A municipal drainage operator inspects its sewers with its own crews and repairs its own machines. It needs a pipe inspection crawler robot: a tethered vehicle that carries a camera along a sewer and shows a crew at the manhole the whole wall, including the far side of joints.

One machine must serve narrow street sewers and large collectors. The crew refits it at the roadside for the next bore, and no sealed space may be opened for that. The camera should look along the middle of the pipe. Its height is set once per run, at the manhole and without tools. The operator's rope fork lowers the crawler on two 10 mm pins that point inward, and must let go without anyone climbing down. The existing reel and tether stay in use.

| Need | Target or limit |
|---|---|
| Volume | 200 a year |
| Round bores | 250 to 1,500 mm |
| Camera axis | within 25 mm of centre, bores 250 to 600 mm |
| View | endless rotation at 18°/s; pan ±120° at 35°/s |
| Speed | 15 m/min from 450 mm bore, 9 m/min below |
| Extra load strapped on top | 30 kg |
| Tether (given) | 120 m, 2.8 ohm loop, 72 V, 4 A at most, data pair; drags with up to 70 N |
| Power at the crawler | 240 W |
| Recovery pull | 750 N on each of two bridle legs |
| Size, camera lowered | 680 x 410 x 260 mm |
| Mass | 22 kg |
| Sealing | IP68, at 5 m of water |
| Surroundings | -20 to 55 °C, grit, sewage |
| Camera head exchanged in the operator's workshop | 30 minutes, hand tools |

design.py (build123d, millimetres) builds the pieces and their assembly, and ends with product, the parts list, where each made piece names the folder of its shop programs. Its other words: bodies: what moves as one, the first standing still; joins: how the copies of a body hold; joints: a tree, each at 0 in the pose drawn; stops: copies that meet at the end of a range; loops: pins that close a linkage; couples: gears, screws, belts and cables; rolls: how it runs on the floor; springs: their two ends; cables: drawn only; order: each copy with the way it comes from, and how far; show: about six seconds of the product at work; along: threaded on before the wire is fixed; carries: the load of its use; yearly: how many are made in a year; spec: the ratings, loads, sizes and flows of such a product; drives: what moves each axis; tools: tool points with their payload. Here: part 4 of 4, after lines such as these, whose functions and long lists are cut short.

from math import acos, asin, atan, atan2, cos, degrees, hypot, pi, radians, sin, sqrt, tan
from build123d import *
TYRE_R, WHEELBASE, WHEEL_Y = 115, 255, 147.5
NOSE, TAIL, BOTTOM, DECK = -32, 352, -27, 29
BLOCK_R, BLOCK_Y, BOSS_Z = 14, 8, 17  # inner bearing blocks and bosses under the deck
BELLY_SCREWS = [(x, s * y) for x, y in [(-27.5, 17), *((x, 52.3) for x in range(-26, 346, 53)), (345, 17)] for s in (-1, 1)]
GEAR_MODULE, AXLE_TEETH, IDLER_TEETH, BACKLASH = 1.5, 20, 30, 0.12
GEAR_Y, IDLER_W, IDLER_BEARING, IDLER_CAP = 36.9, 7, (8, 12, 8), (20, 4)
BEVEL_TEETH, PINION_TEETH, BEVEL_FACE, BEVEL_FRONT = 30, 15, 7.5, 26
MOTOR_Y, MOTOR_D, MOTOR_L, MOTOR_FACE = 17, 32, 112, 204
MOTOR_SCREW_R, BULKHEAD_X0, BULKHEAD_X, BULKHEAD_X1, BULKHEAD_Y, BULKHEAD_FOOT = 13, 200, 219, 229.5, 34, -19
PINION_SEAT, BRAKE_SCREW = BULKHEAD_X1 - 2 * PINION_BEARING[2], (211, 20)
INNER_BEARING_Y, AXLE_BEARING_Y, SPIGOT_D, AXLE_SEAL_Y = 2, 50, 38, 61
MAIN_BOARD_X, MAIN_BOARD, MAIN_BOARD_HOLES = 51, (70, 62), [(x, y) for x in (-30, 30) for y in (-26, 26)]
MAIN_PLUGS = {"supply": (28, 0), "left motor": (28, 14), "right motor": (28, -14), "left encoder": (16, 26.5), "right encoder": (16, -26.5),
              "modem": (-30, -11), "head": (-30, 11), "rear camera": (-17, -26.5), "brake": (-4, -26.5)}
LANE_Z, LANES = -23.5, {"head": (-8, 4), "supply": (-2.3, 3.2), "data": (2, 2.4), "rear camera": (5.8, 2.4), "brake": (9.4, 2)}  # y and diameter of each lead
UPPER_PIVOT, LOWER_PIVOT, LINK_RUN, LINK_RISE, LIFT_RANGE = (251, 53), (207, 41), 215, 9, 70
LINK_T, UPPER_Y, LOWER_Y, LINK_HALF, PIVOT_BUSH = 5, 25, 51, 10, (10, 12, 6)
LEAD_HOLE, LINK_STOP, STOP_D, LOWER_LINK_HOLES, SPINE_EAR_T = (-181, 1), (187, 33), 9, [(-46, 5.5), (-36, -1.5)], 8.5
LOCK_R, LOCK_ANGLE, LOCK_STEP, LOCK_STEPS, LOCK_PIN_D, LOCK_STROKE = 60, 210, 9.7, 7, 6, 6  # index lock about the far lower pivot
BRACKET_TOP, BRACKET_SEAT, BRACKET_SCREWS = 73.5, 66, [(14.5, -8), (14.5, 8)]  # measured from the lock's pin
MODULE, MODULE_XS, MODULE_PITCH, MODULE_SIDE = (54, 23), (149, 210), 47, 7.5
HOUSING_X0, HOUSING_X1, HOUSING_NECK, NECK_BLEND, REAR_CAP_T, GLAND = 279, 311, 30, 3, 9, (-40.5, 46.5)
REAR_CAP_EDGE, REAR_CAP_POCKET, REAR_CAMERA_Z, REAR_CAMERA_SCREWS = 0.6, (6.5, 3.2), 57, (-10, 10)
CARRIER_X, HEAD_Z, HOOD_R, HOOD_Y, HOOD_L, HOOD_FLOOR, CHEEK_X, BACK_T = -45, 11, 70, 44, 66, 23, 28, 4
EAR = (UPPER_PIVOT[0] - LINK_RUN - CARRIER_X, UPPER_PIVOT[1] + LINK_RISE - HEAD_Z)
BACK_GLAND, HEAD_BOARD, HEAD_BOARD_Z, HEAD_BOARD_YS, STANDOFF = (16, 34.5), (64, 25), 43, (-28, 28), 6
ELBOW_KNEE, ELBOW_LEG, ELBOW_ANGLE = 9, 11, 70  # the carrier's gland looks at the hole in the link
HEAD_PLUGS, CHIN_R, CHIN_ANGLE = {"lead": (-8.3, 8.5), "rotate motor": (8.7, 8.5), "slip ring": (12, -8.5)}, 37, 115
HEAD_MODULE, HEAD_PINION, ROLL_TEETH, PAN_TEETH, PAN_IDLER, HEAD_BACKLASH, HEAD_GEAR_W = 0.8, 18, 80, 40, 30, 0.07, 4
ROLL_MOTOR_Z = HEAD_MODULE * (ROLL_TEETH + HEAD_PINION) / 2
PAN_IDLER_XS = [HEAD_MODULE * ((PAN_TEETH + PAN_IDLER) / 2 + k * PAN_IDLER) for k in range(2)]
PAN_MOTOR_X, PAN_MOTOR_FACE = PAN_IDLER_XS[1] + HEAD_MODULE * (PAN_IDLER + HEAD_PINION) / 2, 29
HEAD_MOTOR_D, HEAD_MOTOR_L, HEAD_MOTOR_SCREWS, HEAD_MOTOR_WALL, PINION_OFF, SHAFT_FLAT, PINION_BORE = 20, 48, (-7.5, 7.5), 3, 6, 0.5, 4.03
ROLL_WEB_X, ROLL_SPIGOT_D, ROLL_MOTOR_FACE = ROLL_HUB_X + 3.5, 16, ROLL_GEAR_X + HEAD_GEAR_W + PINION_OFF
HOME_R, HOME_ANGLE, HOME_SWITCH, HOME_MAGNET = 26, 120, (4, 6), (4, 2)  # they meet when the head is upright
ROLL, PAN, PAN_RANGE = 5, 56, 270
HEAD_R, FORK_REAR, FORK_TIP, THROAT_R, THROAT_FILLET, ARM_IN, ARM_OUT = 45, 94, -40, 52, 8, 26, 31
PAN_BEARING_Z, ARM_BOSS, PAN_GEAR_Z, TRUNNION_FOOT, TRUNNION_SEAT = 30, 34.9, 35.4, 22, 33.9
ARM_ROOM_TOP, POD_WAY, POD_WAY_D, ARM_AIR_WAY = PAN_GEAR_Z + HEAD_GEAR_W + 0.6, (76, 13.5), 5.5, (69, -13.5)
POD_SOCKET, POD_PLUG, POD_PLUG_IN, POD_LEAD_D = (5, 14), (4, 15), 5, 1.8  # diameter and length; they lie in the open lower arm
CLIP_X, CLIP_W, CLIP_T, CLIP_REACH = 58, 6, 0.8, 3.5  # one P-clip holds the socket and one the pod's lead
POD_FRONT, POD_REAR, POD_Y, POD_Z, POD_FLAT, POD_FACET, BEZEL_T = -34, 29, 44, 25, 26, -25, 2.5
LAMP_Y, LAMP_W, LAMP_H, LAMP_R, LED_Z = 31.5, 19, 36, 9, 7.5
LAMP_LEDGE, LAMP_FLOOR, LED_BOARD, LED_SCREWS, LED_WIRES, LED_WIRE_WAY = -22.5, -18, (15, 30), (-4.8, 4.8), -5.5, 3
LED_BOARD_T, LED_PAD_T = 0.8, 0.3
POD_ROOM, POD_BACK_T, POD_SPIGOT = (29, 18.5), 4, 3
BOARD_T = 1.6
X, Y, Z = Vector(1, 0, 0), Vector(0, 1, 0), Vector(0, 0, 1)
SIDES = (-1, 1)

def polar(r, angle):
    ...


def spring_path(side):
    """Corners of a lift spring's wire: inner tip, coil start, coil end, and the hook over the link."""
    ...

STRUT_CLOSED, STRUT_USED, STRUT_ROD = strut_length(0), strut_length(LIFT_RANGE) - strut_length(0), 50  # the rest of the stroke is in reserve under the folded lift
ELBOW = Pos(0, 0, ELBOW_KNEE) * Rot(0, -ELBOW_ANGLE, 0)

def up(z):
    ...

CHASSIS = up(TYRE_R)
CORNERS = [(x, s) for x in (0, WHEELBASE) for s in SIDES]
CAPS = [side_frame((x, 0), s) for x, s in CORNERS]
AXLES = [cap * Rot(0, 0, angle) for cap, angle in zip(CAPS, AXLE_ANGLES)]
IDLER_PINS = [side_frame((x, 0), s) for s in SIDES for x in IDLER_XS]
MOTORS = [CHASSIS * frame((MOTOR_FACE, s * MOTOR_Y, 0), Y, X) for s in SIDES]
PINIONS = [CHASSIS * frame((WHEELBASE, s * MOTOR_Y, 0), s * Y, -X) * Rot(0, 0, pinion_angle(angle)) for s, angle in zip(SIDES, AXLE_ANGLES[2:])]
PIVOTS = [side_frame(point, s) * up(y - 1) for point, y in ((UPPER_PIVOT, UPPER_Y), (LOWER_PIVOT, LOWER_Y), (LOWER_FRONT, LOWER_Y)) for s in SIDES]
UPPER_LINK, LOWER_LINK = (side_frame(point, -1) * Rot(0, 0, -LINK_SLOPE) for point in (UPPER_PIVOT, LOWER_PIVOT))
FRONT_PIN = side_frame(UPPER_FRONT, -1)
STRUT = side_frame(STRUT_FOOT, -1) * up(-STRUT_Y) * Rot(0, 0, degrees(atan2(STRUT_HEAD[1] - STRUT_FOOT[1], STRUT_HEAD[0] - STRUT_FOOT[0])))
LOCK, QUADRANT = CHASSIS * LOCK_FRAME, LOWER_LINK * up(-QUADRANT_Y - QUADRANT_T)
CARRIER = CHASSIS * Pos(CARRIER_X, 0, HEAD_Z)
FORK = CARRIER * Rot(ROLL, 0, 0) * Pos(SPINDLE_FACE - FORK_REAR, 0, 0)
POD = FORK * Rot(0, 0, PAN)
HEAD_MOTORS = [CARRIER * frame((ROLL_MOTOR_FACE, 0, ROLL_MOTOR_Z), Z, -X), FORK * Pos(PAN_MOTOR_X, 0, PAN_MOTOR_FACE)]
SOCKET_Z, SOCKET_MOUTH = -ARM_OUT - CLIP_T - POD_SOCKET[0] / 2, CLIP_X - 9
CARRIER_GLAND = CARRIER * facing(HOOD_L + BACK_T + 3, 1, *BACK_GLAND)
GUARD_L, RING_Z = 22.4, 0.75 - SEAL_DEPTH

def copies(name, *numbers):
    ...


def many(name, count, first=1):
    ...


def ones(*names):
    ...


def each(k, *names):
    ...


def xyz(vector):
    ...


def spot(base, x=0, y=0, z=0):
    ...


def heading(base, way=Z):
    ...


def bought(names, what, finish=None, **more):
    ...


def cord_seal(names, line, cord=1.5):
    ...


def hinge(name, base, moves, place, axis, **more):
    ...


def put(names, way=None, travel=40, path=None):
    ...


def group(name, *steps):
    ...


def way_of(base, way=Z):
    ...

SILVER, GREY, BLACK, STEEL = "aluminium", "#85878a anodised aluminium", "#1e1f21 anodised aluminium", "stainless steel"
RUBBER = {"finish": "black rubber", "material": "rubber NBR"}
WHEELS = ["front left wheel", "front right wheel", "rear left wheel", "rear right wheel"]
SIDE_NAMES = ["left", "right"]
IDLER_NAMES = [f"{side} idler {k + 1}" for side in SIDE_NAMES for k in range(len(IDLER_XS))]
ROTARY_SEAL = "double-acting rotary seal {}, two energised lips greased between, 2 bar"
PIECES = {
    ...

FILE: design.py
    **bought("Pivot bush", "flanged polymer bush 10 x 12 x 6", "dark grey plastic", material="acetal (POM)", grams=0.5),
    **bought("Pinion bearing", "drawn cup needle bearing HK1412, 14 x 20 x 12, greased", "steel", grams=10.5),
    **bought("Thrust washer", "PTFE-faced bronze thrust washer 8 x 14 x 0.5", "bronze", material="phosphor bronze", grams=0.4),
    **bought("Axle seal", ROTARY_SEAL.format("20 x 28 x 6"), **RUBBER), **bought("Spindle lip seal", ROTARY_SEAL.format("35 x 42 x 4"), **RUBBER),
    **bought("Trunnion lip seal", ROTARY_SEAL.format("17 x 23 x 3"), **RUBBER), **bought("Lamp seal", "O-ring NBR 70, bore 27, cord 1", **RUBBER),
    **bought("Cap seal", "ORING 35.7x1.5"), **bought("Socket seal", "ORING 23x1.5"), **bought("Hatch seal", "ORING 21x1.5"), **bought("Collar seal", "ORING 58x1.5"),
    **bought("Spindle seal", "ORING 53x1.5"), **bought("Window seal", "ORING 31x1.5"), **bought("Trunnion seal", "ORING 15.4x1"), **bought("Idler pin seal", "ORING 12.4x1"),
    **cord_seal("Belly seal", "belly", 2), **cord_seal("Spine foot seal", "spine foot"), **cord_seal("Spine cover seal", "spine cover"), **cord_seal("Housing foot seal", "housing foot"),
    **cord_seal("Rear cap seal", "rear cap"), **cord_seal("Rear camera seal", "rear camera"), **cord_seal("Carrier back seal", "carrier back"),
    **cord_seal("Carrier front seal", "carrier front"), **cord_seal("Flange seal", "flange"), **cord_seal("Arm seal", "arm"), **cord_seal("Pod back seal", "pod back"),
    **bought("Gear key", "parallel key DIN 6885 A 4x4x22", "steel", grams=3), **bought("Wheel key", "parallel key DIN 6885 A 5x5x14, stainless", STEEL, grams=2.5),
    **bought("Pinion key", "parallel key DIN 6885 A 2x2x14", "steel", grams=0.4),
    **bought("Axle clip", "DIN6799 9"), **bought("Idler clip", "DIN6799 6"), **bought("Front pin clip", "DIN6799 8", STEEL),
    **bought("Bulkhead dowel", "ISO2338 4x12"), **bought("Pan idler pin, Roll gear dowel", "ISO2338 4x10"),
    **bought("Axle washer", "thick washer 8.4 x 20 x 3, stainless", STEEL, grams=6), **bought("Rim washer", "spring washer DIN 7980 M8, stainless", STEEL, grams=1),
    **bought("Bevel spacer", "spacer 12.1 x 18 x 16, steel", "steel", grams=17.5), **bought("Quadrant spacer", "thick washer DIN 7349 M5, stainless", STEEL, grams=2.4), **bought("Link stop", "spacer 4.3 x 9 x 3, stainless", STEEL, grams=1),
    **{name: piece for size, names in {
        "ISO4762 M2x5": "Slip ring screw", "ISO4762 M2.5x6": "Zoom block screw", "ISO4762 M2.5x16": "Trunnion screw", "ISO4762 M4x8": "Module screw", "ISO4762 M3x8": "Collar screw, Spindle screw",
        "ISO4762 M3x10": "Socket screw, Roll gear screw", "ISO4762 M3x12": "Rear cap screw, Carrier back screw", "ISO4762 M3x14": "Rear camera screw", "ISO4762 M3x16": "Flange screw",
        "ISO4762 M4x10": "Cap screw", "ISO4762 M4x16": "Gear plate screw", "ISO4762 M5x12": "Housing screw", "ISO4762 M5x16": "Spine screw, Adapter screw, Lock bracket screw", "ISO7380 M8x16": "Axle screw",
        "ISO4762 M8x22": "Rim screw", "ISO7380 M2.5x6": "Hatch screw, Head motor screw, Clip screw", "ISO7380 M2.5x8": "Pod back screw", "ISO7380 M3x10": "Belly screw", "ISO7380 M3x30": "Drive motor screw",
        "ISO7380 M4x8": "Link stop screw", "ISO7380 M5x12": "Hook screw", "ISO7380 M5x10": "Quadrant screw", "ISO7380 M5x16": "Strut sleeve screw", "ISO7380 M5x25": "Strut post screw", "ISO7380 M6x16": "Pivot screw",
        "ISO7045 M2x4": "LED board screw", "ISO7045 M2.5x6": "Head board screw", "ISO7045 M3x8": "Main board screw, Brake resistor screw, Duct screw",
        "ISO7045 M3x10": "Spine cover screw, Arm cover screw"}.items() for name, piece in bought(names, size, STEEL).items()}}

BODIES = {
    "chassis": ["Body-1"],
    **{name: each(k, "Stub axle", "Gear key", "Wheel key", "Axle gear", "Axle clip", "Axle bearing inner", "Block bearing inner", "Pipe wheel hub", "Pipe wheel tread", "Wheel adapter",
                  "Axle collar", "Axle washer", "Axle screw", "Rim hub", "Tyre", "Inner tube") + copies("Rim half", k, k + 4)
       + [copy for part in ("Adapter screw", "Rim washer", "Rim screw") for copy in many(part, 4, 4 * k - 3)]
       + (copies("Axle spacer", k) if k < 3 else each(k - 2, "Bevel gear", "Bevel spacer")) for k, name in enumerate(WHEELS, 1)},
    **{name: each(k, "Idler gear", "Idler bearing") for k, name in enumerate(IDLER_NAMES, 1)},
    **{f"{side} pinion": each(k, "Drive motor shaft", "Bevel pinion", "Pinion key") for k, side in enumerate(SIDE_NAMES, 1)},
    "near upper link": ones("Near upper link") + copies("Pivot bush", 1, 7),
    "far upper link": ones("Far upper link", "Strut sleeve", "Strut sleeve screw") + copies("Pivot bush", 2, 8),
    "near lower link": copies("Lower link", 1) + copies("Pivot bush", 3, 5),
    "far lower link": ones("Far lower link", "Lock quadrant") + copies("Pivot bush", 4, 6) + many("Quadrant spacer", 2) + many("Quadrant screw", 2),
    "lock pin": ones("Lock pin"),
    "strut rod": ones("Strut rod"), "strut tube": ones("Strut tube"),
    "carrier": ones("Carrier", "Hatch", "Hatch seal", "Carrier back", "Carrier back seal", "Carrier gland", "Head board", "Carrier front seal", "Gear plate", "Flange", "Flange seal", "Collar",
                    "Collar seal", "Spindle lip seal", "Front bearing outer", "Head motor", "Slip ring stub", "Home switch", "Front pin", "Front pin clip", "Near lift spring", "Far lift spring",
                    "Slip ring grommet", "Head valve", "Head valve cap", "Head desiccant") + copies("Relief valve", 2)
    + many("Hatch screw", 4) + many("Carrier back screw", 6) + many("Head board screw", 2) + many("Gear plate screw", 4) + many("Flange screw", 7) + many("Collar screw", 6)
    + many("Head motor screw", 2) + copies("Pivot sleeve", 5, 6) + copies("Pivot screw", 5, 6),
    "roll pinion": each(1, "Head motor shaft", "Clutch hub", "Clutch ring", "Head pinion"),
    "head": ones("Spindle", "Wear sleeve", "Roll gear dowel", "Roll gear", "Home magnet", "Spindle seal", "Slip ring", "Front bearing inner", "Fork", "Pod socket", "Pod plug", "Socket clip", "Lead clip")
    + copies("Head motor", 2) + many("Roll gear screw", 6) + many("Clip screw", 2) + many("Spindle screw", 4) + many("Slip ring screw", 3) + many("Arm cover screw", 12) + many("Head motor screw", 2, 3)
    + [copy for k in (1, 2) for copy in each(k, "Arm cover", "Arm seal", "Trunnion lip seal", "Pan bearing outer", "Pan idler pin")],
    "pan pinion": each(2, "Head motor shaft", "Clutch hub", "Clutch ring", "Head pinion"),
    "pan idler 1": copies("Pan idler", 1), "pan idler 2": copies("Pan idler", 2),
    "pod": ones("Pod", "Pan wheel", "Trunnion", "Wave spring", "Pod grommet", "Pod back", "Pod back seal", "Zoom block", "Window", "Window seal", "Bezel")
    + copies("Head desiccant", 2) + many("Trunnion screw", 6) + many("Pod back screw", 4) + many("Bezel screw", 4) + many("Lamp optic", 4) + many("LED board screw", 4)
    + [copy for k in (1, 2) for copy in each(k, "Pan bearing inner", "Trunnion seal", "Zoom block screw", "Lamp lens", "Lamp seal", "LED board", "LED pad")]}

LINK_OF_BUSH = ["Near upper link-1", "Far upper link-1", *ones("Lower link", "Far lower link") * 2, "Near upper link-1", "Far upper link-1"]
# Screws of pivots, lock, strut, motors, roll gear, trunnions and adapters go in with threadlocker, as do the axle screws (15 N m).
# "glue" on a bevel pinion or clutch hub is retaining compound; its key or flat drives.
# Each pipe wheel is held by its own axle screw; the large wheel comes off it with four screws, through its hub.
JOINS = [
    *[[f"{a}-{k}", f"{b}-{k}", "press"] for k in range(1, 5) for a, b in (
        ("Axle bearing outer", "Bearing cap"), ("Axle seal", "Bearing cap"), ("Axle bearing inner", "Stub axle"))],
    *[pair for k in range(1, 5) for pair in ([f"Block bearing outer-{k}", "Body-1", "press"], [f"Pinion bearing-{k}", "Motor bulkhead-1", "press"])],
    *[[f"Pipe wheel tread-{k}", f"Pipe wheel hub-{k}", "overmould"] for k in range(1, 5)],
    *[[f"Tyre-{k}", f"Rim half-{half}", "press"] for k in range(1, 5) for half in (k, k + 4)],  # the tube's air, 1 bar at most, presses the beads on their seats
    *[pair for k in range(1, 11) for pair in ([f"Idler pin-{k}", "Body-1", "press"], [f"Idler cap-{k}", "Body-1", "press"], [f"Idler bearing-{k}", f"Idler gear-{k}", "press"])],
    *[[f"Pivot bush-{k}", link, "press"] for k, link in enumerate(LINK_OF_BUSH, 1)],
    *[[f"{name}-{k}", other, how] for k in (1, 2) for name, other, how in (
        ("Bulkhead dowel", "Body-1", "press"), ("Trunnion lip seal", "Fork-1", "press"), ("Pan bearing outer", "Fork-1", "press"), ("Pan idler pin", "Fork-1", "press"),
        ("Bevel pinion", f"Drive motor shaft-{k}", "glue"), ("Clutch hub", f"Head motor shaft-{k}", "glue"), ("Clutch ring", f"Clutch hub-{k}", "press"),
        ("Clutch ring", f"Head pinion-{k}", "press"), ("Lamp lens", "Pod-1", "glue"), ("LED pad", "Pod-1", "glue"), ("LED pad", f"LED board-{k}", "glue"))],
    *[ones(a, b) + ["press"] for a, b in (("Spindle lip seal", "Collar"), ("Front bearing outer", "Flange"), ("Front bearing inner", "Spindle"), ("Roll gear dowel", "Spindle"),
                                          ("Wear sleeve", "Spindle"), ("Pod grommet", "Pod"),
                                          ("Slip ring grommet", "Gear plate"), ("Slip ring grommet", "Slip ring stub"))],
    *[[f"Lamp optic-{k}", f"LED board-{(k + 1) // 2}", "glue"] for k in range(1, 5)],
    ["Pod plug-1", "Pod socket-1", "snap"], ["Socket clip-1", "Pod socket-1", "clamp"], ["Driver pad-1", "Body-1", "glue"],
    ["Head desiccant-1", "Carrier-1", "glue"], ["Head desiccant-2", "Pod-1", "glue"], ["Desiccant pack-1", "Belly plate-1", "glue"],
    ["Home magnet-1", "Roll gear-1", "glue"], ["Home switch-1", "Gear plate-1", "glue"]]

PAN_AXIS, PAN_ENDS = way_of(FORK), [s * PAN_RANGE / 2 - PAN for s in SIDES]
JOINTS = [
    *[hinge(name, "chassis", name, cap * up(AXLE_BEARING_Y), Y) for name, cap in zip(WHEELS, CAPS)],
    *[hinge(name, "chassis", name, pin * up(GEAR_Y), Y) for name, pin in zip(IDLER_NAMES, IDLER_PINS)],
    *[hinge(f"{side} pinion", "chassis", f"{side} pinion", motor, X) for side, motor in zip(SIDE_NAMES, MOTORS)],
    hinge("lift", "chassis", "near upper link", PIVOTS[0], Y, range=[0, LIFT_RANGE], after={"lock": LOCK_STROKE}, holds_by=ones("Lock pin", "Lock quadrant")),
    *[hinge(name, "chassis", name, pivot, Y) for name, pivot in zip(("far upper link", "near lower link", "far lower link"), PIVOTS[1:])],
    hinge("level", "near upper link", "carrier", FRONT_PIN, Y),
    hinge("strut swing", "chassis", "strut rod", STRUT, Y),
    {"name": "strut", "type": "slide", "on": "strut rod", "moves": "strut tube", "at": spot(STRUT), "axis": heading(STRUT, X)},
    {"name": "lock", "type": "slide", "on": "chassis", "moves": "lock pin", "at": spot(LOCK * up(BRACKET_TOP)), "axis": xyz(Y), "range": [0, LOCK_STROKE]},
    hinge("rotate", "carrier", "head", CARRIER, X),
    hinge("roll pinion", "carrier", "roll pinion", HEAD_MOTORS[0], X),
    hinge("pan", "head", "pod", FORK, PAN_AXIS, range=PAN_ENDS),
    *[hinge(f"pan idler {k}", "head", f"pan idler {k}", FORK * Pos(x, 0, PAN_GEAR_Z), PAN_AXIS) for k, x in enumerate(PAN_IDLER_XS, 1)],
    hinge("pan pinion", "head", "pan pinion", HEAD_MOTORS[1], PAN_AXIS)]


def train(*gears):
    """Couples along a train of (joint, copy, teeth), each following the one before."""
    return [{"follows": b[0], "drive": a[0], "ratio": -a[2] / b[2], "between": [b[1], a[1]]} for a, b in zip(gears, gears[1:])]


COUPLES = [
    *[couple for k in (0, 1) for couple in train(
        (WHEELS[k + 2], f"Axle gear-{k + 3}", AXLE_TEETH), *[(IDLER_NAMES[5 * k + i], f"Idler gear-{5 * k + i + 1}", IDLER_TEETH) for i in range(4, -1, -1)], (WHEELS[k], f"Axle gear-{k + 1}", AXLE_TEETH))],
    *[{"follows": f"{side} pinion", "drive": f"rear {side} wheel", "ratio": s * BEVEL_TEETH / PINION_TEETH, "between": each(k, "Bevel pinion", "Bevel gear")} for k, s, side in zip((1, 2), SIDES, SIDE_NAMES)],
    *train(("rotate", "Roll gear-1", ROLL_TEETH), ("roll pinion", "Head pinion-1", HEAD_PINION)),
    *train(("pan", "Pan wheel-1", PAN_TEETH), ("pan idler 1", "Pan idler-1", PAN_IDLER), ("pan idler 2", "Pan idler-2", PAN_IDLER), ("pan pinion", "Head pinion-2", HEAD_PINION))]


def axle_steps(k):
    out, key = CORNERS[k - 1][1] * Y, way_of(AXLES[k - 1], X)
    inboard = [put(f"Axle spacer-{k}", -Z, 60)] if k < 3 else [group(f"bevel {k}", put(f"Bevel gear-{k - 2}"), put(f"Bevel spacer-{k - 2}", -out, 20)), put(f"@bevel {k}", -Z, 60)]
    return [
        group(f"cap {k}", put(f"Bearing cap-{k}"), put(f"Axle seal-{k}", -out, 30), put(f"Cap seal-{k}", -out, 20)),
        group(f"axle {k}", put(f"Stub axle-{k}"), put(each(k, "Axle bearing outer", "Axle bearing inner"), -out, 70), put(f"@cap {k}", out, 70), put(f"Gear key-{k}", key, 30)),
        put(each(k, "Block bearing outer", "Block bearing inner"), path=[out * 14, -Z * 50]),
        put(f"Axle gear-{k}", path=[-out * 9, -Z * 50]), *inboard,
        put(f"@axle {k}", out, 70), put(f"Axle clip-{k}", -Z, 50), put(many("Cap screw", 4, 4 * k - 3), out, 60)]


def idler_steps(k):
    out = SIDES[k > 5] * Y
    return [group(f"idler {k}", put(f"Idler gear-{k}"), put(f"Idler bearing-{k}", out, 15)), group(f"idler pin {k}", put(f"Idler pin-{k}"), put(f"Idler pin seal-{k}", -out, 22)),
            put(f"@idler {k}", path=[-out * 7.4, -Z * 60]), put(f"@idler pin {k}", out, 30), put(f"Idler clip-{k}", -Z, 45), put(f"Idler cap-{k}", out, 20)]


def wheel_steps(k):
    out = CORNERS[k - 1][1] * Y
    return [
        group(f"pipe wheel {k}", put(f"Pipe wheel hub-{k}"), put(f"Pipe wheel tread-{k}", out, 35)),
        group(f"wheel {k}", put(f"Wheel adapter-{k}"), put(f"Rim half-{k}", out, 40), put(f"Rim hub-{k}", out, 30), put(each(k, "Tyre", "Inner tube"), out, 60), put(f"Rim half-{k + 4}", out, 45),
              put(many("Rim washer", 4, 4 * k - 3), out), put(many("Rim screw", 4, 4 * k - 3), out, 60)),
        put(f"Axle collar-{k}", out, 125), put(f"Wheel key-{k}", way_of(AXLES[k - 1], X), 130), put(f"@pipe wheel {k}", out, 125), put(f"Axle washer-{k}", out, 110), put(f"Axle screw-{k}", out, 120),
        put(f"@wheel {k}", out, 100), put(many("Adapter screw", 4, 4 * k - 3), out, 100)]


def clutch_steps(k, way):
    return group(f"clutch {k}", put(f"Clutch hub-{k}"), put(f"Clutch ring-{k}", way, 10), put(f"Head pinion-{k}", way, 10))


def link_steps(link, *bushes):
    return group(link.lower(), put(link), *[put(f"Pivot bush-{k}", SIDES[(k + (k > 6)) % 2] * Y, 12) for k in bushes])


def pivot_steps(k):
    return [put(f"{name}-{k}", SIDES[k % 2 == 0] * Y, 120) for name in ("Pivot sleeve", "Pivot screw")]


LOOK, ARM_WAYS = way_of(POD, -X), (PAN_AXIS, -PAN_AXIS)
ORDER = [
    group("camera", put("Pod back-1"), put("Zoom block-1", LOOK, 20), put(many("Zoom block screw", 2), LOOK, 65)),
    group("pod", put("Pod-1"), put(many("LED pad", 2), LOOK), put(many("LED board", 2), LOOK), put(many("LED board screw", 4), LOOK), put(many("Lamp optic", 4), LOOK), put(many("Lamp seal", 2), LOOK), put(many("Lamp lens", 2), LOOK),
          put("Pod grommet-1", -PAN_AXIS, 15), put("Head desiccant-2", path=[way_of(POD, -Y), -LOOK * 40]), put("Window seal-1", LOOK), put("Window-1", LOOK),
          put("Bezel-1", LOOK), put(many("Bezel screw", 4), LOOK), put("Pod back seal-1", -LOOK), put("@camera", -LOOK, 70), put(many("Pod back screw", 4), -LOOK)),
    group("pan wheel", put("Pan wheel-1"), put("Trunnion seal-1", -PAN_AXIS, 15)),
    group("trunnion", put("Trunnion-1"), put("Wave spring-1", PAN_AXIS, 15), put("Trunnion seal-2", PAN_AXIS, 15)),
    clutch_steps(1, -X), clutch_steps(2, PAN_AXIS),
    group("spindle", put("Spindle-1"), put("Wear sleeve-1", X), put("Roll gear dowel-1", X), put(ones("Slip ring", "Slip ring stub"), -X, 45), put(many("Slip ring screw", 3), -X, 20)),
    group("pod socket", put("Pod socket-1"), put("Socket clip-1", X, 12)),
    # The pod's lead is drawn through the lower arm as the pod slides in along the upper one, and the trunnion is threaded over its plug.
    group("head", put("Fork-1"),
          *[put(names, way) for k, way in enumerate(ARM_WAYS, 1) for names in (f"Trunnion lip seal-{k}", each(k, "Pan bearing outer", "Pan bearing inner"), f"Arm seal-{k}")],
          put("@pod", path=[PAN_AXIS * 0.9, -X * 110]), put("@pan wheel", PAN_AXIS), put("@trunnion", -PAN_AXIS), *[put(many("Trunnion screw", 3, first), way) for first, way in zip((1, 4), ARM_WAYS)],
          put(each(2, "Head motor", "Head motor shaft"), -PAN_AXIS, 90), put(many("Head motor screw", 2, 3), PAN_AXIS), put(many("Pan idler pin", 2), PAN_AXIS),
          *[put(name, PAN_AXIS) for name in (*many("Pan idler", 2), "@clutch 2")],
          put("Spindle seal-1", X), put("@spindle", X), put(many("Spindle screw", 4), X, 50),
          put("@pod socket", -PAN_AXIS, 20), put("Lead clip-1", -PAN_AXIS, 20), put(many("Clip screw", 2), -PAN_AXIS, 20), put("Pod plug-1", path=[-X * 7, -PAN_AXIS * 20]),
          *[put(names, way) for k, way in enumerate(ARM_WAYS, 1) for names in (f"Arm cover-{k}", many("Arm cover screw", 6, 6 * k - 5))]),
    group("collar", put("Collar-1"), put("Spindle lip seal-1", X, 15)),
    group("gear plate", put("Gear plate-1"), put(each(1, "Head motor", "Head motor shaft"), X), put(many("Head motor screw", 2), -X),
          put("@clutch 1", -X), put("Home switch-1", X)),
    # The camera head is closed as one unit, with the slip ring's plug led out through the gear plate; four screws hold it on the carrier.
    # Its two plugs go ahead of the motor through the window in the carrier's wall.
    group("flange", put("Flange-1"), put(ones("Front bearing outer", "Front bearing inner"), -X), put("Collar seal-1", -X), put("@collar", -X), put(many("Collar screw", 6), -X),
          put("@head", -X, 50), put("Roll gear-1", X), put(many("Roll gear screw", 6), X), put("Home magnet-1", X), put("Flange seal-1", X),
          put("@gear plate", X), put(many("Flange screw", 7), -X, 210), put("Slip ring grommet-1", X, 60)),
    group("carrier back", put("Carrier back-1"), put("Carrier gland-1", X), put("Head board-1", -X), put(many("Head board screw", 2), -X)),
    group("carrier", put("Carrier-1"), put("Carrier front seal-1", -X), put("@flange", -X, 60), put(many("Gear plate screw", 4), X, 80), put("Head desiccant-1", path=[Z, X * 60]),
          put(ones("Head valve", "Head valve cap"), Y), put("Relief valve-2", Y),
          put("Carrier back seal-1", X), put("@carrier back", X), put(many("Carrier back screw", 6), X), put("Hatch seal-1", Z), put("Hatch-1", Z), put(many("Hatch screw", 4), Z)),
    group("motors", put("Motor bulkhead-1"), put(many("Pinion bearing", 2), X), put(many("Pinion bearing", 2, 3), X), *[put(each(k, "Drive motor", "Drive motor shaft"), -X) for k in (1, 2)],
          put(many("Drive motor screw", 8), X), put(many("Thrust washer", 2), X), *[put(f"Pinion key-{k}", path=[way_of(pinion, X) * 1.6, X * 30]) for k, pinion in enumerate(PINIONS, 1)],
          put(many("Bevel pinion", 2), X), put("Brake resistor-1", -Z), put("Brake resistor screw-1", -Z)),
    group("rear housing", put("Rear housing-1"), put("Housing foot seal-1", -Z)),
    group("rear cap", put("Rear cap-1"), put("Rear camera seal-1", X), put("Rear camera-1", X), put(many("Rear camera screw", 2), -X)),
    group("spine", put("Spine-1"), put("Spine foot seal-1", -Z)),
    group("belly", put("Belly plate-1"), put("Desiccant pack-1", Z)),
    group("strut", put(ones("Strut rod", "Strut tube")), put(ones("Strut post", "Strut sleeve"), -Y, 20)),
    link_steps("Near upper link-1", 1, 7), link_steps("Far upper link-1", 2, 8), link_steps("Lower link-1", 3, 5), link_steps("Far lower link-1", 4, 6),
    put("Body-1"),
    *[step for k in range(1, 11) for step in idler_steps(k)], *[step for k in range(1, 5) for step in axle_steps(k)],
    put("@motors", path=[-X * 12, -Z * 65]), put(many("Bulkhead dowel", 2), Z), put("@spine", Z), put(many("Spine screw", 4), Z, 60),
    put(ones("Converter", "Tether modem"), Z), put(many("Module screw", 4), Z),
    put("@rear housing", Z, 60), put(many("Housing screw", 2), -Z, 75),
    put("Spine cover seal-1", Z), put("Spine cover-1", Z), put(many("Spine cover screw", 8), Z),
    put("Driver pad-1", -Z, 60), put("Main board-1", -Z, 60), put(many("Main board screw", 4), -Z, 60), put("Wire duct-1", -Z, 65), put(many("Duct screw", 3), -Z),
    put("Socket seal-1", X), put("Tether socket-1", X), put(many("Socket screw", 4), X), put(many("Tow eye", 2), X),
    *[put(f"{name}-{k}", s * Y, 80) for k, s in zip((1, 2), SIDES) for name in ("Link stop", "Link stop screw")],
    put("@strut", Z, 60), put("Strut post screw-1", Y, 100),
    put("@near upper link-1", path=[-Y * 2, Z * 50]), put("@far upper link-1", Z, 50), *pivot_steps(1), *pivot_steps(2), put("Strut sleeve screw-1", Y, 100),
    put("Rear gland-1", path=[-X * 7.4, -Y * 12, Z * 50]),
    put("@carrier", -X, 120), put(ones("Near lift spring", "Far lift spring"), Z), put("Front pin-1", -Y, 160), put("Front pin clip-1", Z),
    put("@lower link-1", -Y, 70), put("@far lower link-1", Y, 70), *[step for k in range(3, 7) for step in pivot_steps(k)],
    # The blue lead's crimped contacts pass the link's hole and the rear gland, and are clicked into their plug while the body is still open.
    put("Rear cap seal-1", X, 60), put("@rear cap", X, 50), put(many("Rear cap screw", 6), X, 60), put(ones("Fill valve", "Fill valve cap"), Z, 60), put("Relief valve-1", Z, 60),
    put("Belly seal-1", -Z), put("@belly", -Z), put(many("Belly screw", len(BELLY_SCREWS)), -Z),
    *[put(names, Y, 70) for names in (many("Quadrant spacer", 2), "Lock quadrant-1", many("Quadrant screw", 2), "Lock bracket-1", many("Lock bracket screw", 2), ones("Lock plunger", "Lock pin"))],
    *[put(names, s * Y, 70) for k, s in zip((1, 2), SIDES) for names in (f"Lowering hook-{k}", many("Hook screw", 2, 2 * k - 1))],
    *[step for k in range(1, 5) for step in wheel_steps(k)]]


def run(base, body, *points):
    """Points of a cable on one body, each (place, heading) in the frame base."""
    return [[body, spot(base, *place), heading(base, Vector(way).normalized())] for place, way in points]


def bent(d, *corners):
    """Straight runs between corners, with bends of three diameters' radius."""
    corners = [Vector(corner) for corner in corners]
    ways = [(b - a).normalized() for a, b in zip(corners, corners[1:])]
    points = [(corners[0], ways[0])]
    for corner, before, after in zip(corners[1:], ways, ways[1:]):
        leg = 3.05 * d * tan(radians(before.get_angle(after)) / 2)
        points += [(corner - before * leg, before), (corner + after * leg, after)]
    return points + [(corners[-1], ways[-1])]


def cable(d, finish, *runs):
    return {"d": d, "finish": finish, "through": [point for points in runs for point in points]}


def lead(d, colour, base, body, *corners):
    return cable(d, f"{colour} plastic", run(base, body, *bent(d, *corners)))


def main_plug(name, z):
    """The last two corners of a lead that rises from height z into a plug of the main board."""
    x, y = MAIN_PLUGS[name]
    return (MAIN_BOARD_X + x, -y, z), (MAIN_BOARD_X + x, -y, BOSS_Z - BOARD_T)


def ducted(name, colour, before, after):
    """A lead that lies in its lane of the duct, from the last corner before to the first corner after; each of these is given by its x."""
    y, d = LANES[name]
    return lead(d, colour, CHASSIS, "chassis", *before[:-1], (before[-1], y, LANE_Z), (after[0], y, LANE_Z), *after[1:])


def head_plug(name, x, aside=0):
    u, v = HEAD_PLUGS[name]
    return (x, aside - u, HEAD_BOARD_Z + v), (HOOD_L - STANDOFF - BOARD_T, aside - u, HEAD_BOARD_Z + v)


def chin_way(k):
    """One of four thin leads from the slip ring's stub, up the chin to the head board."""
    u, v = polar(1, 90 * k + CHIN_ANGLE + 45)
    y, z, x = *polar(CHIN_R, CHIN_ANGLE), 3.3 + 1.4 * (k in (1, 2))
    return lead(THIN, THIN_COLOURS[k], CARRIER, "carrier", (-1.1, u / 2, v / 2), (x, u / 2, v / 2), (x, y + u, z + v), (45, y + u, z + v), *head_plug("slip ring", 53, 3 * (k - 1.5)))


def pan_leads():
    """From the slip ring to the socket in the lower arm; and from the plug through its clip, round a loose loop and up the hollow trunnion to the pod's grommet.
    Nothing grips the 120 mm between clip and grommet, so the pan twists the lead by about a degree a millimetre, and not at the plug."""
    (x, y), low, high = POD_WAY, -ARM_ROOM_TOP + 1.1, -ARM_OUT - CLIP_T - POD_LEAD_D / 2
    plug = SOCKET_MOUTH + POD_PLUG_IN - POD_PLUG[1]
    loop = [(plug, y, SOCKET_Z), (26, y, SOCKET_Z), (26, -y, high), (79, -y, high), (79, 0, low), (0, 0, low), (0, 0, -ARM_OUT)]
    return [lead(POD_LEAD_D, "grey", FORK, "head", (SLIP_RING_X, 2, 0), (84.5, 2, 0), (x + 3, y, -7), (x, y, -14), (x, y, SOCKET_Z), (SOCKET_MOUTH + POD_SOCKET[1], y, SOCKET_Z)),
            cable(POD_LEAD_D, "grey plastic", run(FORK, "head", *bent(POD_LEAD_D, *loop)), run(POD, "pod", ((0, 0, -TRUNNION_FOOT), Z), ((0, 0, -POD_ROOM[1]), Z)))]


def lamp_lead(side, end):
    """One core from the pod's grommet to a wire pad of a lamp."""
    x, y, z = 0.8 * end, side * (LAMP_Y + LED_WIRES), -POD_ROOM[1] + 3
    return lead(0.9, THIN_COLOURS[1 + (side > 0)], POD, "pod", (x / 2, side / 2, -POD_ROOM[1]), (x / 2, side / 2, z), (x, y - side * 3, z), (x, y, end * LED_Z), (LAMP_FLOOR - LED_PAD_T, y, end * LED_Z))


THIN, THIN_COLOURS, SLIP_RING_X = 1.3, ("black", "white", "yellow", "orange"), FORK_REAR - 3.5
SOCKET_X, CONVERTER_X, MODEM_X, MOTOR_TAIL = TAIL - 16, *(x - MODULE[0] / 2 + 7.5 for x in MODULE_XS), MOTOR_FACE - MOTOR_L

# Supply rails
#   72 V 4 A     reel, tether (120 m, 2 x 1.5 mm2, 2.8 ohm), tether socket, converter. At the drives' peak the converter takes 207 W: 3.3 A at 63 V.
#                The stop button on the reel cuts this rail, and so all drives.
#   24 V 10 A    converter (fused, current-limited), main board J1, 8 A at the peak: wheel drivers, modem behind fuse F2 (0.35 A),
#                and behind fuse F1 (1.5 A) the blue lead and the head board. From 25.8 V a chopper burns the braking energy in the brake resistor.
#   12 V 0.5 A   one regulator on the main board for the rear camera, one on the head board for the zoom block.
#   3.3 V        regulators on both boards: controllers, encoders, the tilt sensor, and a pressure sensor each in body and head.
# Drivers and inputs
#   wheel motors    2.8 A rated, limited to 3.5 A: main board U2, U3, plugs J2, J3, red leads; encoders on J4, J5, grey leads.
#                   Each driver loses 3.9 W at the limit, and stands 55 K over the body; the controller reads its current and its fault line.
#   brake resistor  main board U8, Q1, plug J9, white lead
#   modem           main board J6, blue lead in the spine; the tether's data pair is the green lead
#   rear camera     main board J8, black lead
#   head board      main board J7, cores of the blue lead, head board J1
#   rotate motor    limited to 0.2 A: head board U2, plug J2, orange lead with its encoder; the home switch on J2, grey lead
#   pan motor       limited to 0.2 A: head board U3, plug J3, slip ring, orange lead with its encoder; it feels for its stop at a quarter of the voltage, behind its clutch
#   zoom block      12 V, video and zoom line: head board J3, slip ring, grey lead, pod plug, black lead
#   lamps           four 10 W LEDs in series, dimmed from 0.7 A: head board U4, plug J3, slip ring, grey lead, pod plug, white and yellow leads.
#                   Each LED loses 1.4 W, and its thermal pad stands 22 K over the pod.
# Body and head are each filled to 0.7 bar through their own valve, relieved at 1.2 bar, and dried by their own packs.
# The head's air passes gear plate, spindle, fork, upper arm and pan wheel into the pod, so one sensor watches all its seals.
CABLES = [
    ducted("supply", "brown", [(SOCKET_X, -2.3, 2), (316, -2.3, 2), 292], [100.2, (100.2, -2.3, 47), (CONVERTER_X, -2.3, 47)]),
    ducted("data", "green", [(SOCKET_X, 2, -2), (314, 2, -2), 292], [105, (96, -2.3, LANE_Z), (96, -2.3, 58), (175, -2.3, 58), (182, -2.3, 46), (MODEM_X, -2.3, 46)]),
    lead(3.2, "red", CHASSIS, "chassis", (CONVERTER_X, 2.3, 47), (100.2, 2.3, 47), (100.2, 2.3, -12), *main_plug("supply", -12)),
    lead(2.4, "blue", CHASSIS, "chassis", (MODEM_X, 2.3, 46), (182, 2.3, 46), (175, 2.3, 58), (96, 2.3, 58), (96, 2.3, -3), *main_plug("modem", -3)),
    *[lead(3.2, "red", CHASSIS, "chassis", (MOTOR_TAIL, s * 14, 2), *main_plug(f"{side} motor", 2)) for s, side in zip(SIDES, SIDE_NAMES)],
    *[lead(2.4, "grey", CHASSIS, "chassis", (MOTOR_TAIL, s * 22, -3), *main_plug(f"{side} encoder", -3)) for s, side in zip(SIDES, SIDE_NAMES)],
    ducted("rear camera", "black", [(HOUSING_X1 + REAR_CAP_T, 0, REAR_CAMERA_Z), (306, 0, REAR_CAMERA_Z), (297, 3, 52), (297, 3, 14), (297, 5.8, 2), 297], [100, *main_plug("rear camera", LANE_Z)]),
    ducted("brake", "white", [(BRAKE_SCREW[0] - 10.3, BRAKE_SCREW[1], BULKHEAD_FOOT - 2.2), (196, BRAKE_SCREW[1], BULKHEAD_FOOT - 2.2), 182], [100, *main_plug("brake", LANE_Z)]),
    ducted("head", "grey", [(HOUSING_X0 + 7, *GLAND), (299.5, *GLAND), (298, -17, 49), (294.5, -1.8, 49), (294.5, -1.8, 16), (296, -8, 0), 296], [100, *main_plug("head", LANE_Z)]),
    cable(7, "#1f8fff plastic", run(CHASSIS, "chassis", ((HOUSING_X0 + 7, *GLAND), -X), ((HOUSING_X0 - 14 - GUARD_L, *GLAND), -X)),
          run(CHASSIS, "near upper link", ((212, -38, 52), (-1, 0, 0.25)), ((160, -43, 60), -X), ((100, -44, 57), -X)), run(UPPER_LINK, "near upper link", ((*LEAD_HOLE, UPPER_Y + LINK_T / 2), (-0.8, -0.22, -1))),
          run(CARRIER_GLAND * ELBOW, "carrier", ((0, 0, ELBOW_LEG), -Z), ((0, 0, 2), -Z))),
    lead(2.8, "grey", CARRIER, "carrier", (HOOD_L + BACK_T + ELBOW_KNEE, *BACK_GLAND), (44, *BACK_GLAND), *head_plug("lead", 44)),
    lead(2, "orange", CARRIER, "carrier", (ROLL_MOTOR_FACE + HEAD_MOTOR_L - 5, -4.9, ROLL_MOTOR_Z + 6.9), *head_plug("rotate motor", ROLL_MOTOR_FACE + HEAD_MOTOR_L - 5)),
    *[chin_way(k) for k in range(4)],
    lead(THIN, "grey", CARRIER, "carrier", *[(x, *polar(HOME_R, HOME_ANGLE)) for x in (-0.5, 3.6)], *[(x, *polar(CHIN_R, CHIN_ANGLE + 3.6)) for x in (3.6, 14)],
         (26, -14, HEAD_BOARD_Z + 8.5), *head_plug("rotate motor", 46, -3.7)),
    lead(THIN, THIN_COLOURS[3], FORK, "head", (SLIP_RING_X, -2, -1), (85, -2, -1), (85, -2, -17), (PAN_MOTOR_X + 8.3, -2, -17)),
    *pan_leads(), lead(THIN, THIN_COLOURS[0], POD, "pod", (0, 0, -POD_ROOM[1] - 1), (0, 0, -16.2), (8, 0, -14)),
    *[lamp_lead(side, end) for side in SIDES for end in SIDES]]

product = {
    "name": "Sewer inspection crawler", "yearly": 200,
    "pieces": PIECES, "bodies": BODIES, "joins": JOINS, "joints": JOINTS, "couples": COUPLES, "order": ORDER, "cables": CABLES,
    "loops": [{"between": [link, "carrier"], "at": spot(place), "axis": xyz(Y)} for link, place in (("near lower link", PIVOTS[4]), ("far lower link", PIVOTS[5]), ("far upper link", FRONT_PIN * up(-UPPER_Y)))]
    + [{"between": ["strut tube", "far upper link"], "at": spot(STRUT, STRUT_CLOSED), "axis": xyz(Y)}],
    "stops": [{"joint": "lift", "at": 0, "between": ones("Carrier", "Body")}, {"joint": "lift", "at": LIFT_RANGE, "between": ones("Strut rod", "Strut tube")},
              *[{"joint": "lock", "at": end, "between": ones("Lock pin", "Lock plunger")} for end in (0, LOCK_STROKE)],
              *[{"joint": "pan", "at": end, "between": ones("Pan wheel", "Arm cover")} for end in PAN_ENDS]],
    "springs": [{"copy": f"{name} lift spring-1", "from": ["carrier", spot(CARRIER * Pos(EAR[0], 0, EAR[1]), *spring_path(s)[0])],
                 "to": [f"{name.lower()} upper link", spot(CARRIER * Pos(EAR[0], 0, EAR[1]), *spring_path(s)[-1])]} for name, s in zip(("Near", "Far"), SIDES)],
    "rolls": {"along": [-1, 0, 0], "wheels": [[name, f"Tyre-{k}"] for k, name in enumerate(WHEELS, 1)]},
    "drives": [*[{"joint": WHEELS[k + 1], "by": each(k, "Drive motor", "Drive motor shaft"), "rated": 14, "peak": 17.5, "speed": 150} for k in (1, 2)],
               {"joint": "rotate", "by": each(1, "Head motor", "Head motor shaft"), "rated": 1.4, "peak": 2.2, "speed": 21},
               {"joint": "pan", "by": each(2, "Head motor", "Head motor shaft"), "rated": 0.65, "peak": 1.1, "speed": 40}],
    "tools": [{"on": "Body-1", "at": spot(CHASSIS, WHEELBASE / 2, 0, DECK), "payload_kg": 30}, {"on": "Window-1", "at": spot(POD, POD_FRONT), "payload_kg": 0}],
    "carries": [{"on": ["Spine cover-1"], "newtons": 300}],
    "spec": {"grams": 19000, "volts": 72, "watts": 240, "ip": 68, "loads": [{"on": f"Tow eye-{k}", "newtons": 750, "way": [1, 0, 0]} for k in (1, 2)]},
    "show": [{"move": {"lock": LOCK_STROKE}, "seconds": 0.3}, {"move": {"lift": 6 * LOCK_STEP, "pan": -PAN}, "seconds": 1.3}, {"move": {"lock": 0}, "seconds": 0.3}, {"light": True, "seconds": 0.3},
             {"move": {"roll": 300}, "seconds": 1.5}, {"move": {"pan": 90 - PAN}, "seconds": 0.7}, {"move": {"rotate": 360}, "seconds": 2, "steady": True},
             {"move": {"pan": -120 - PAN}, "seconds": 0.9}, {"move": {"pan": -PAN, "roll": 0}, "seconds": 1.2}]}
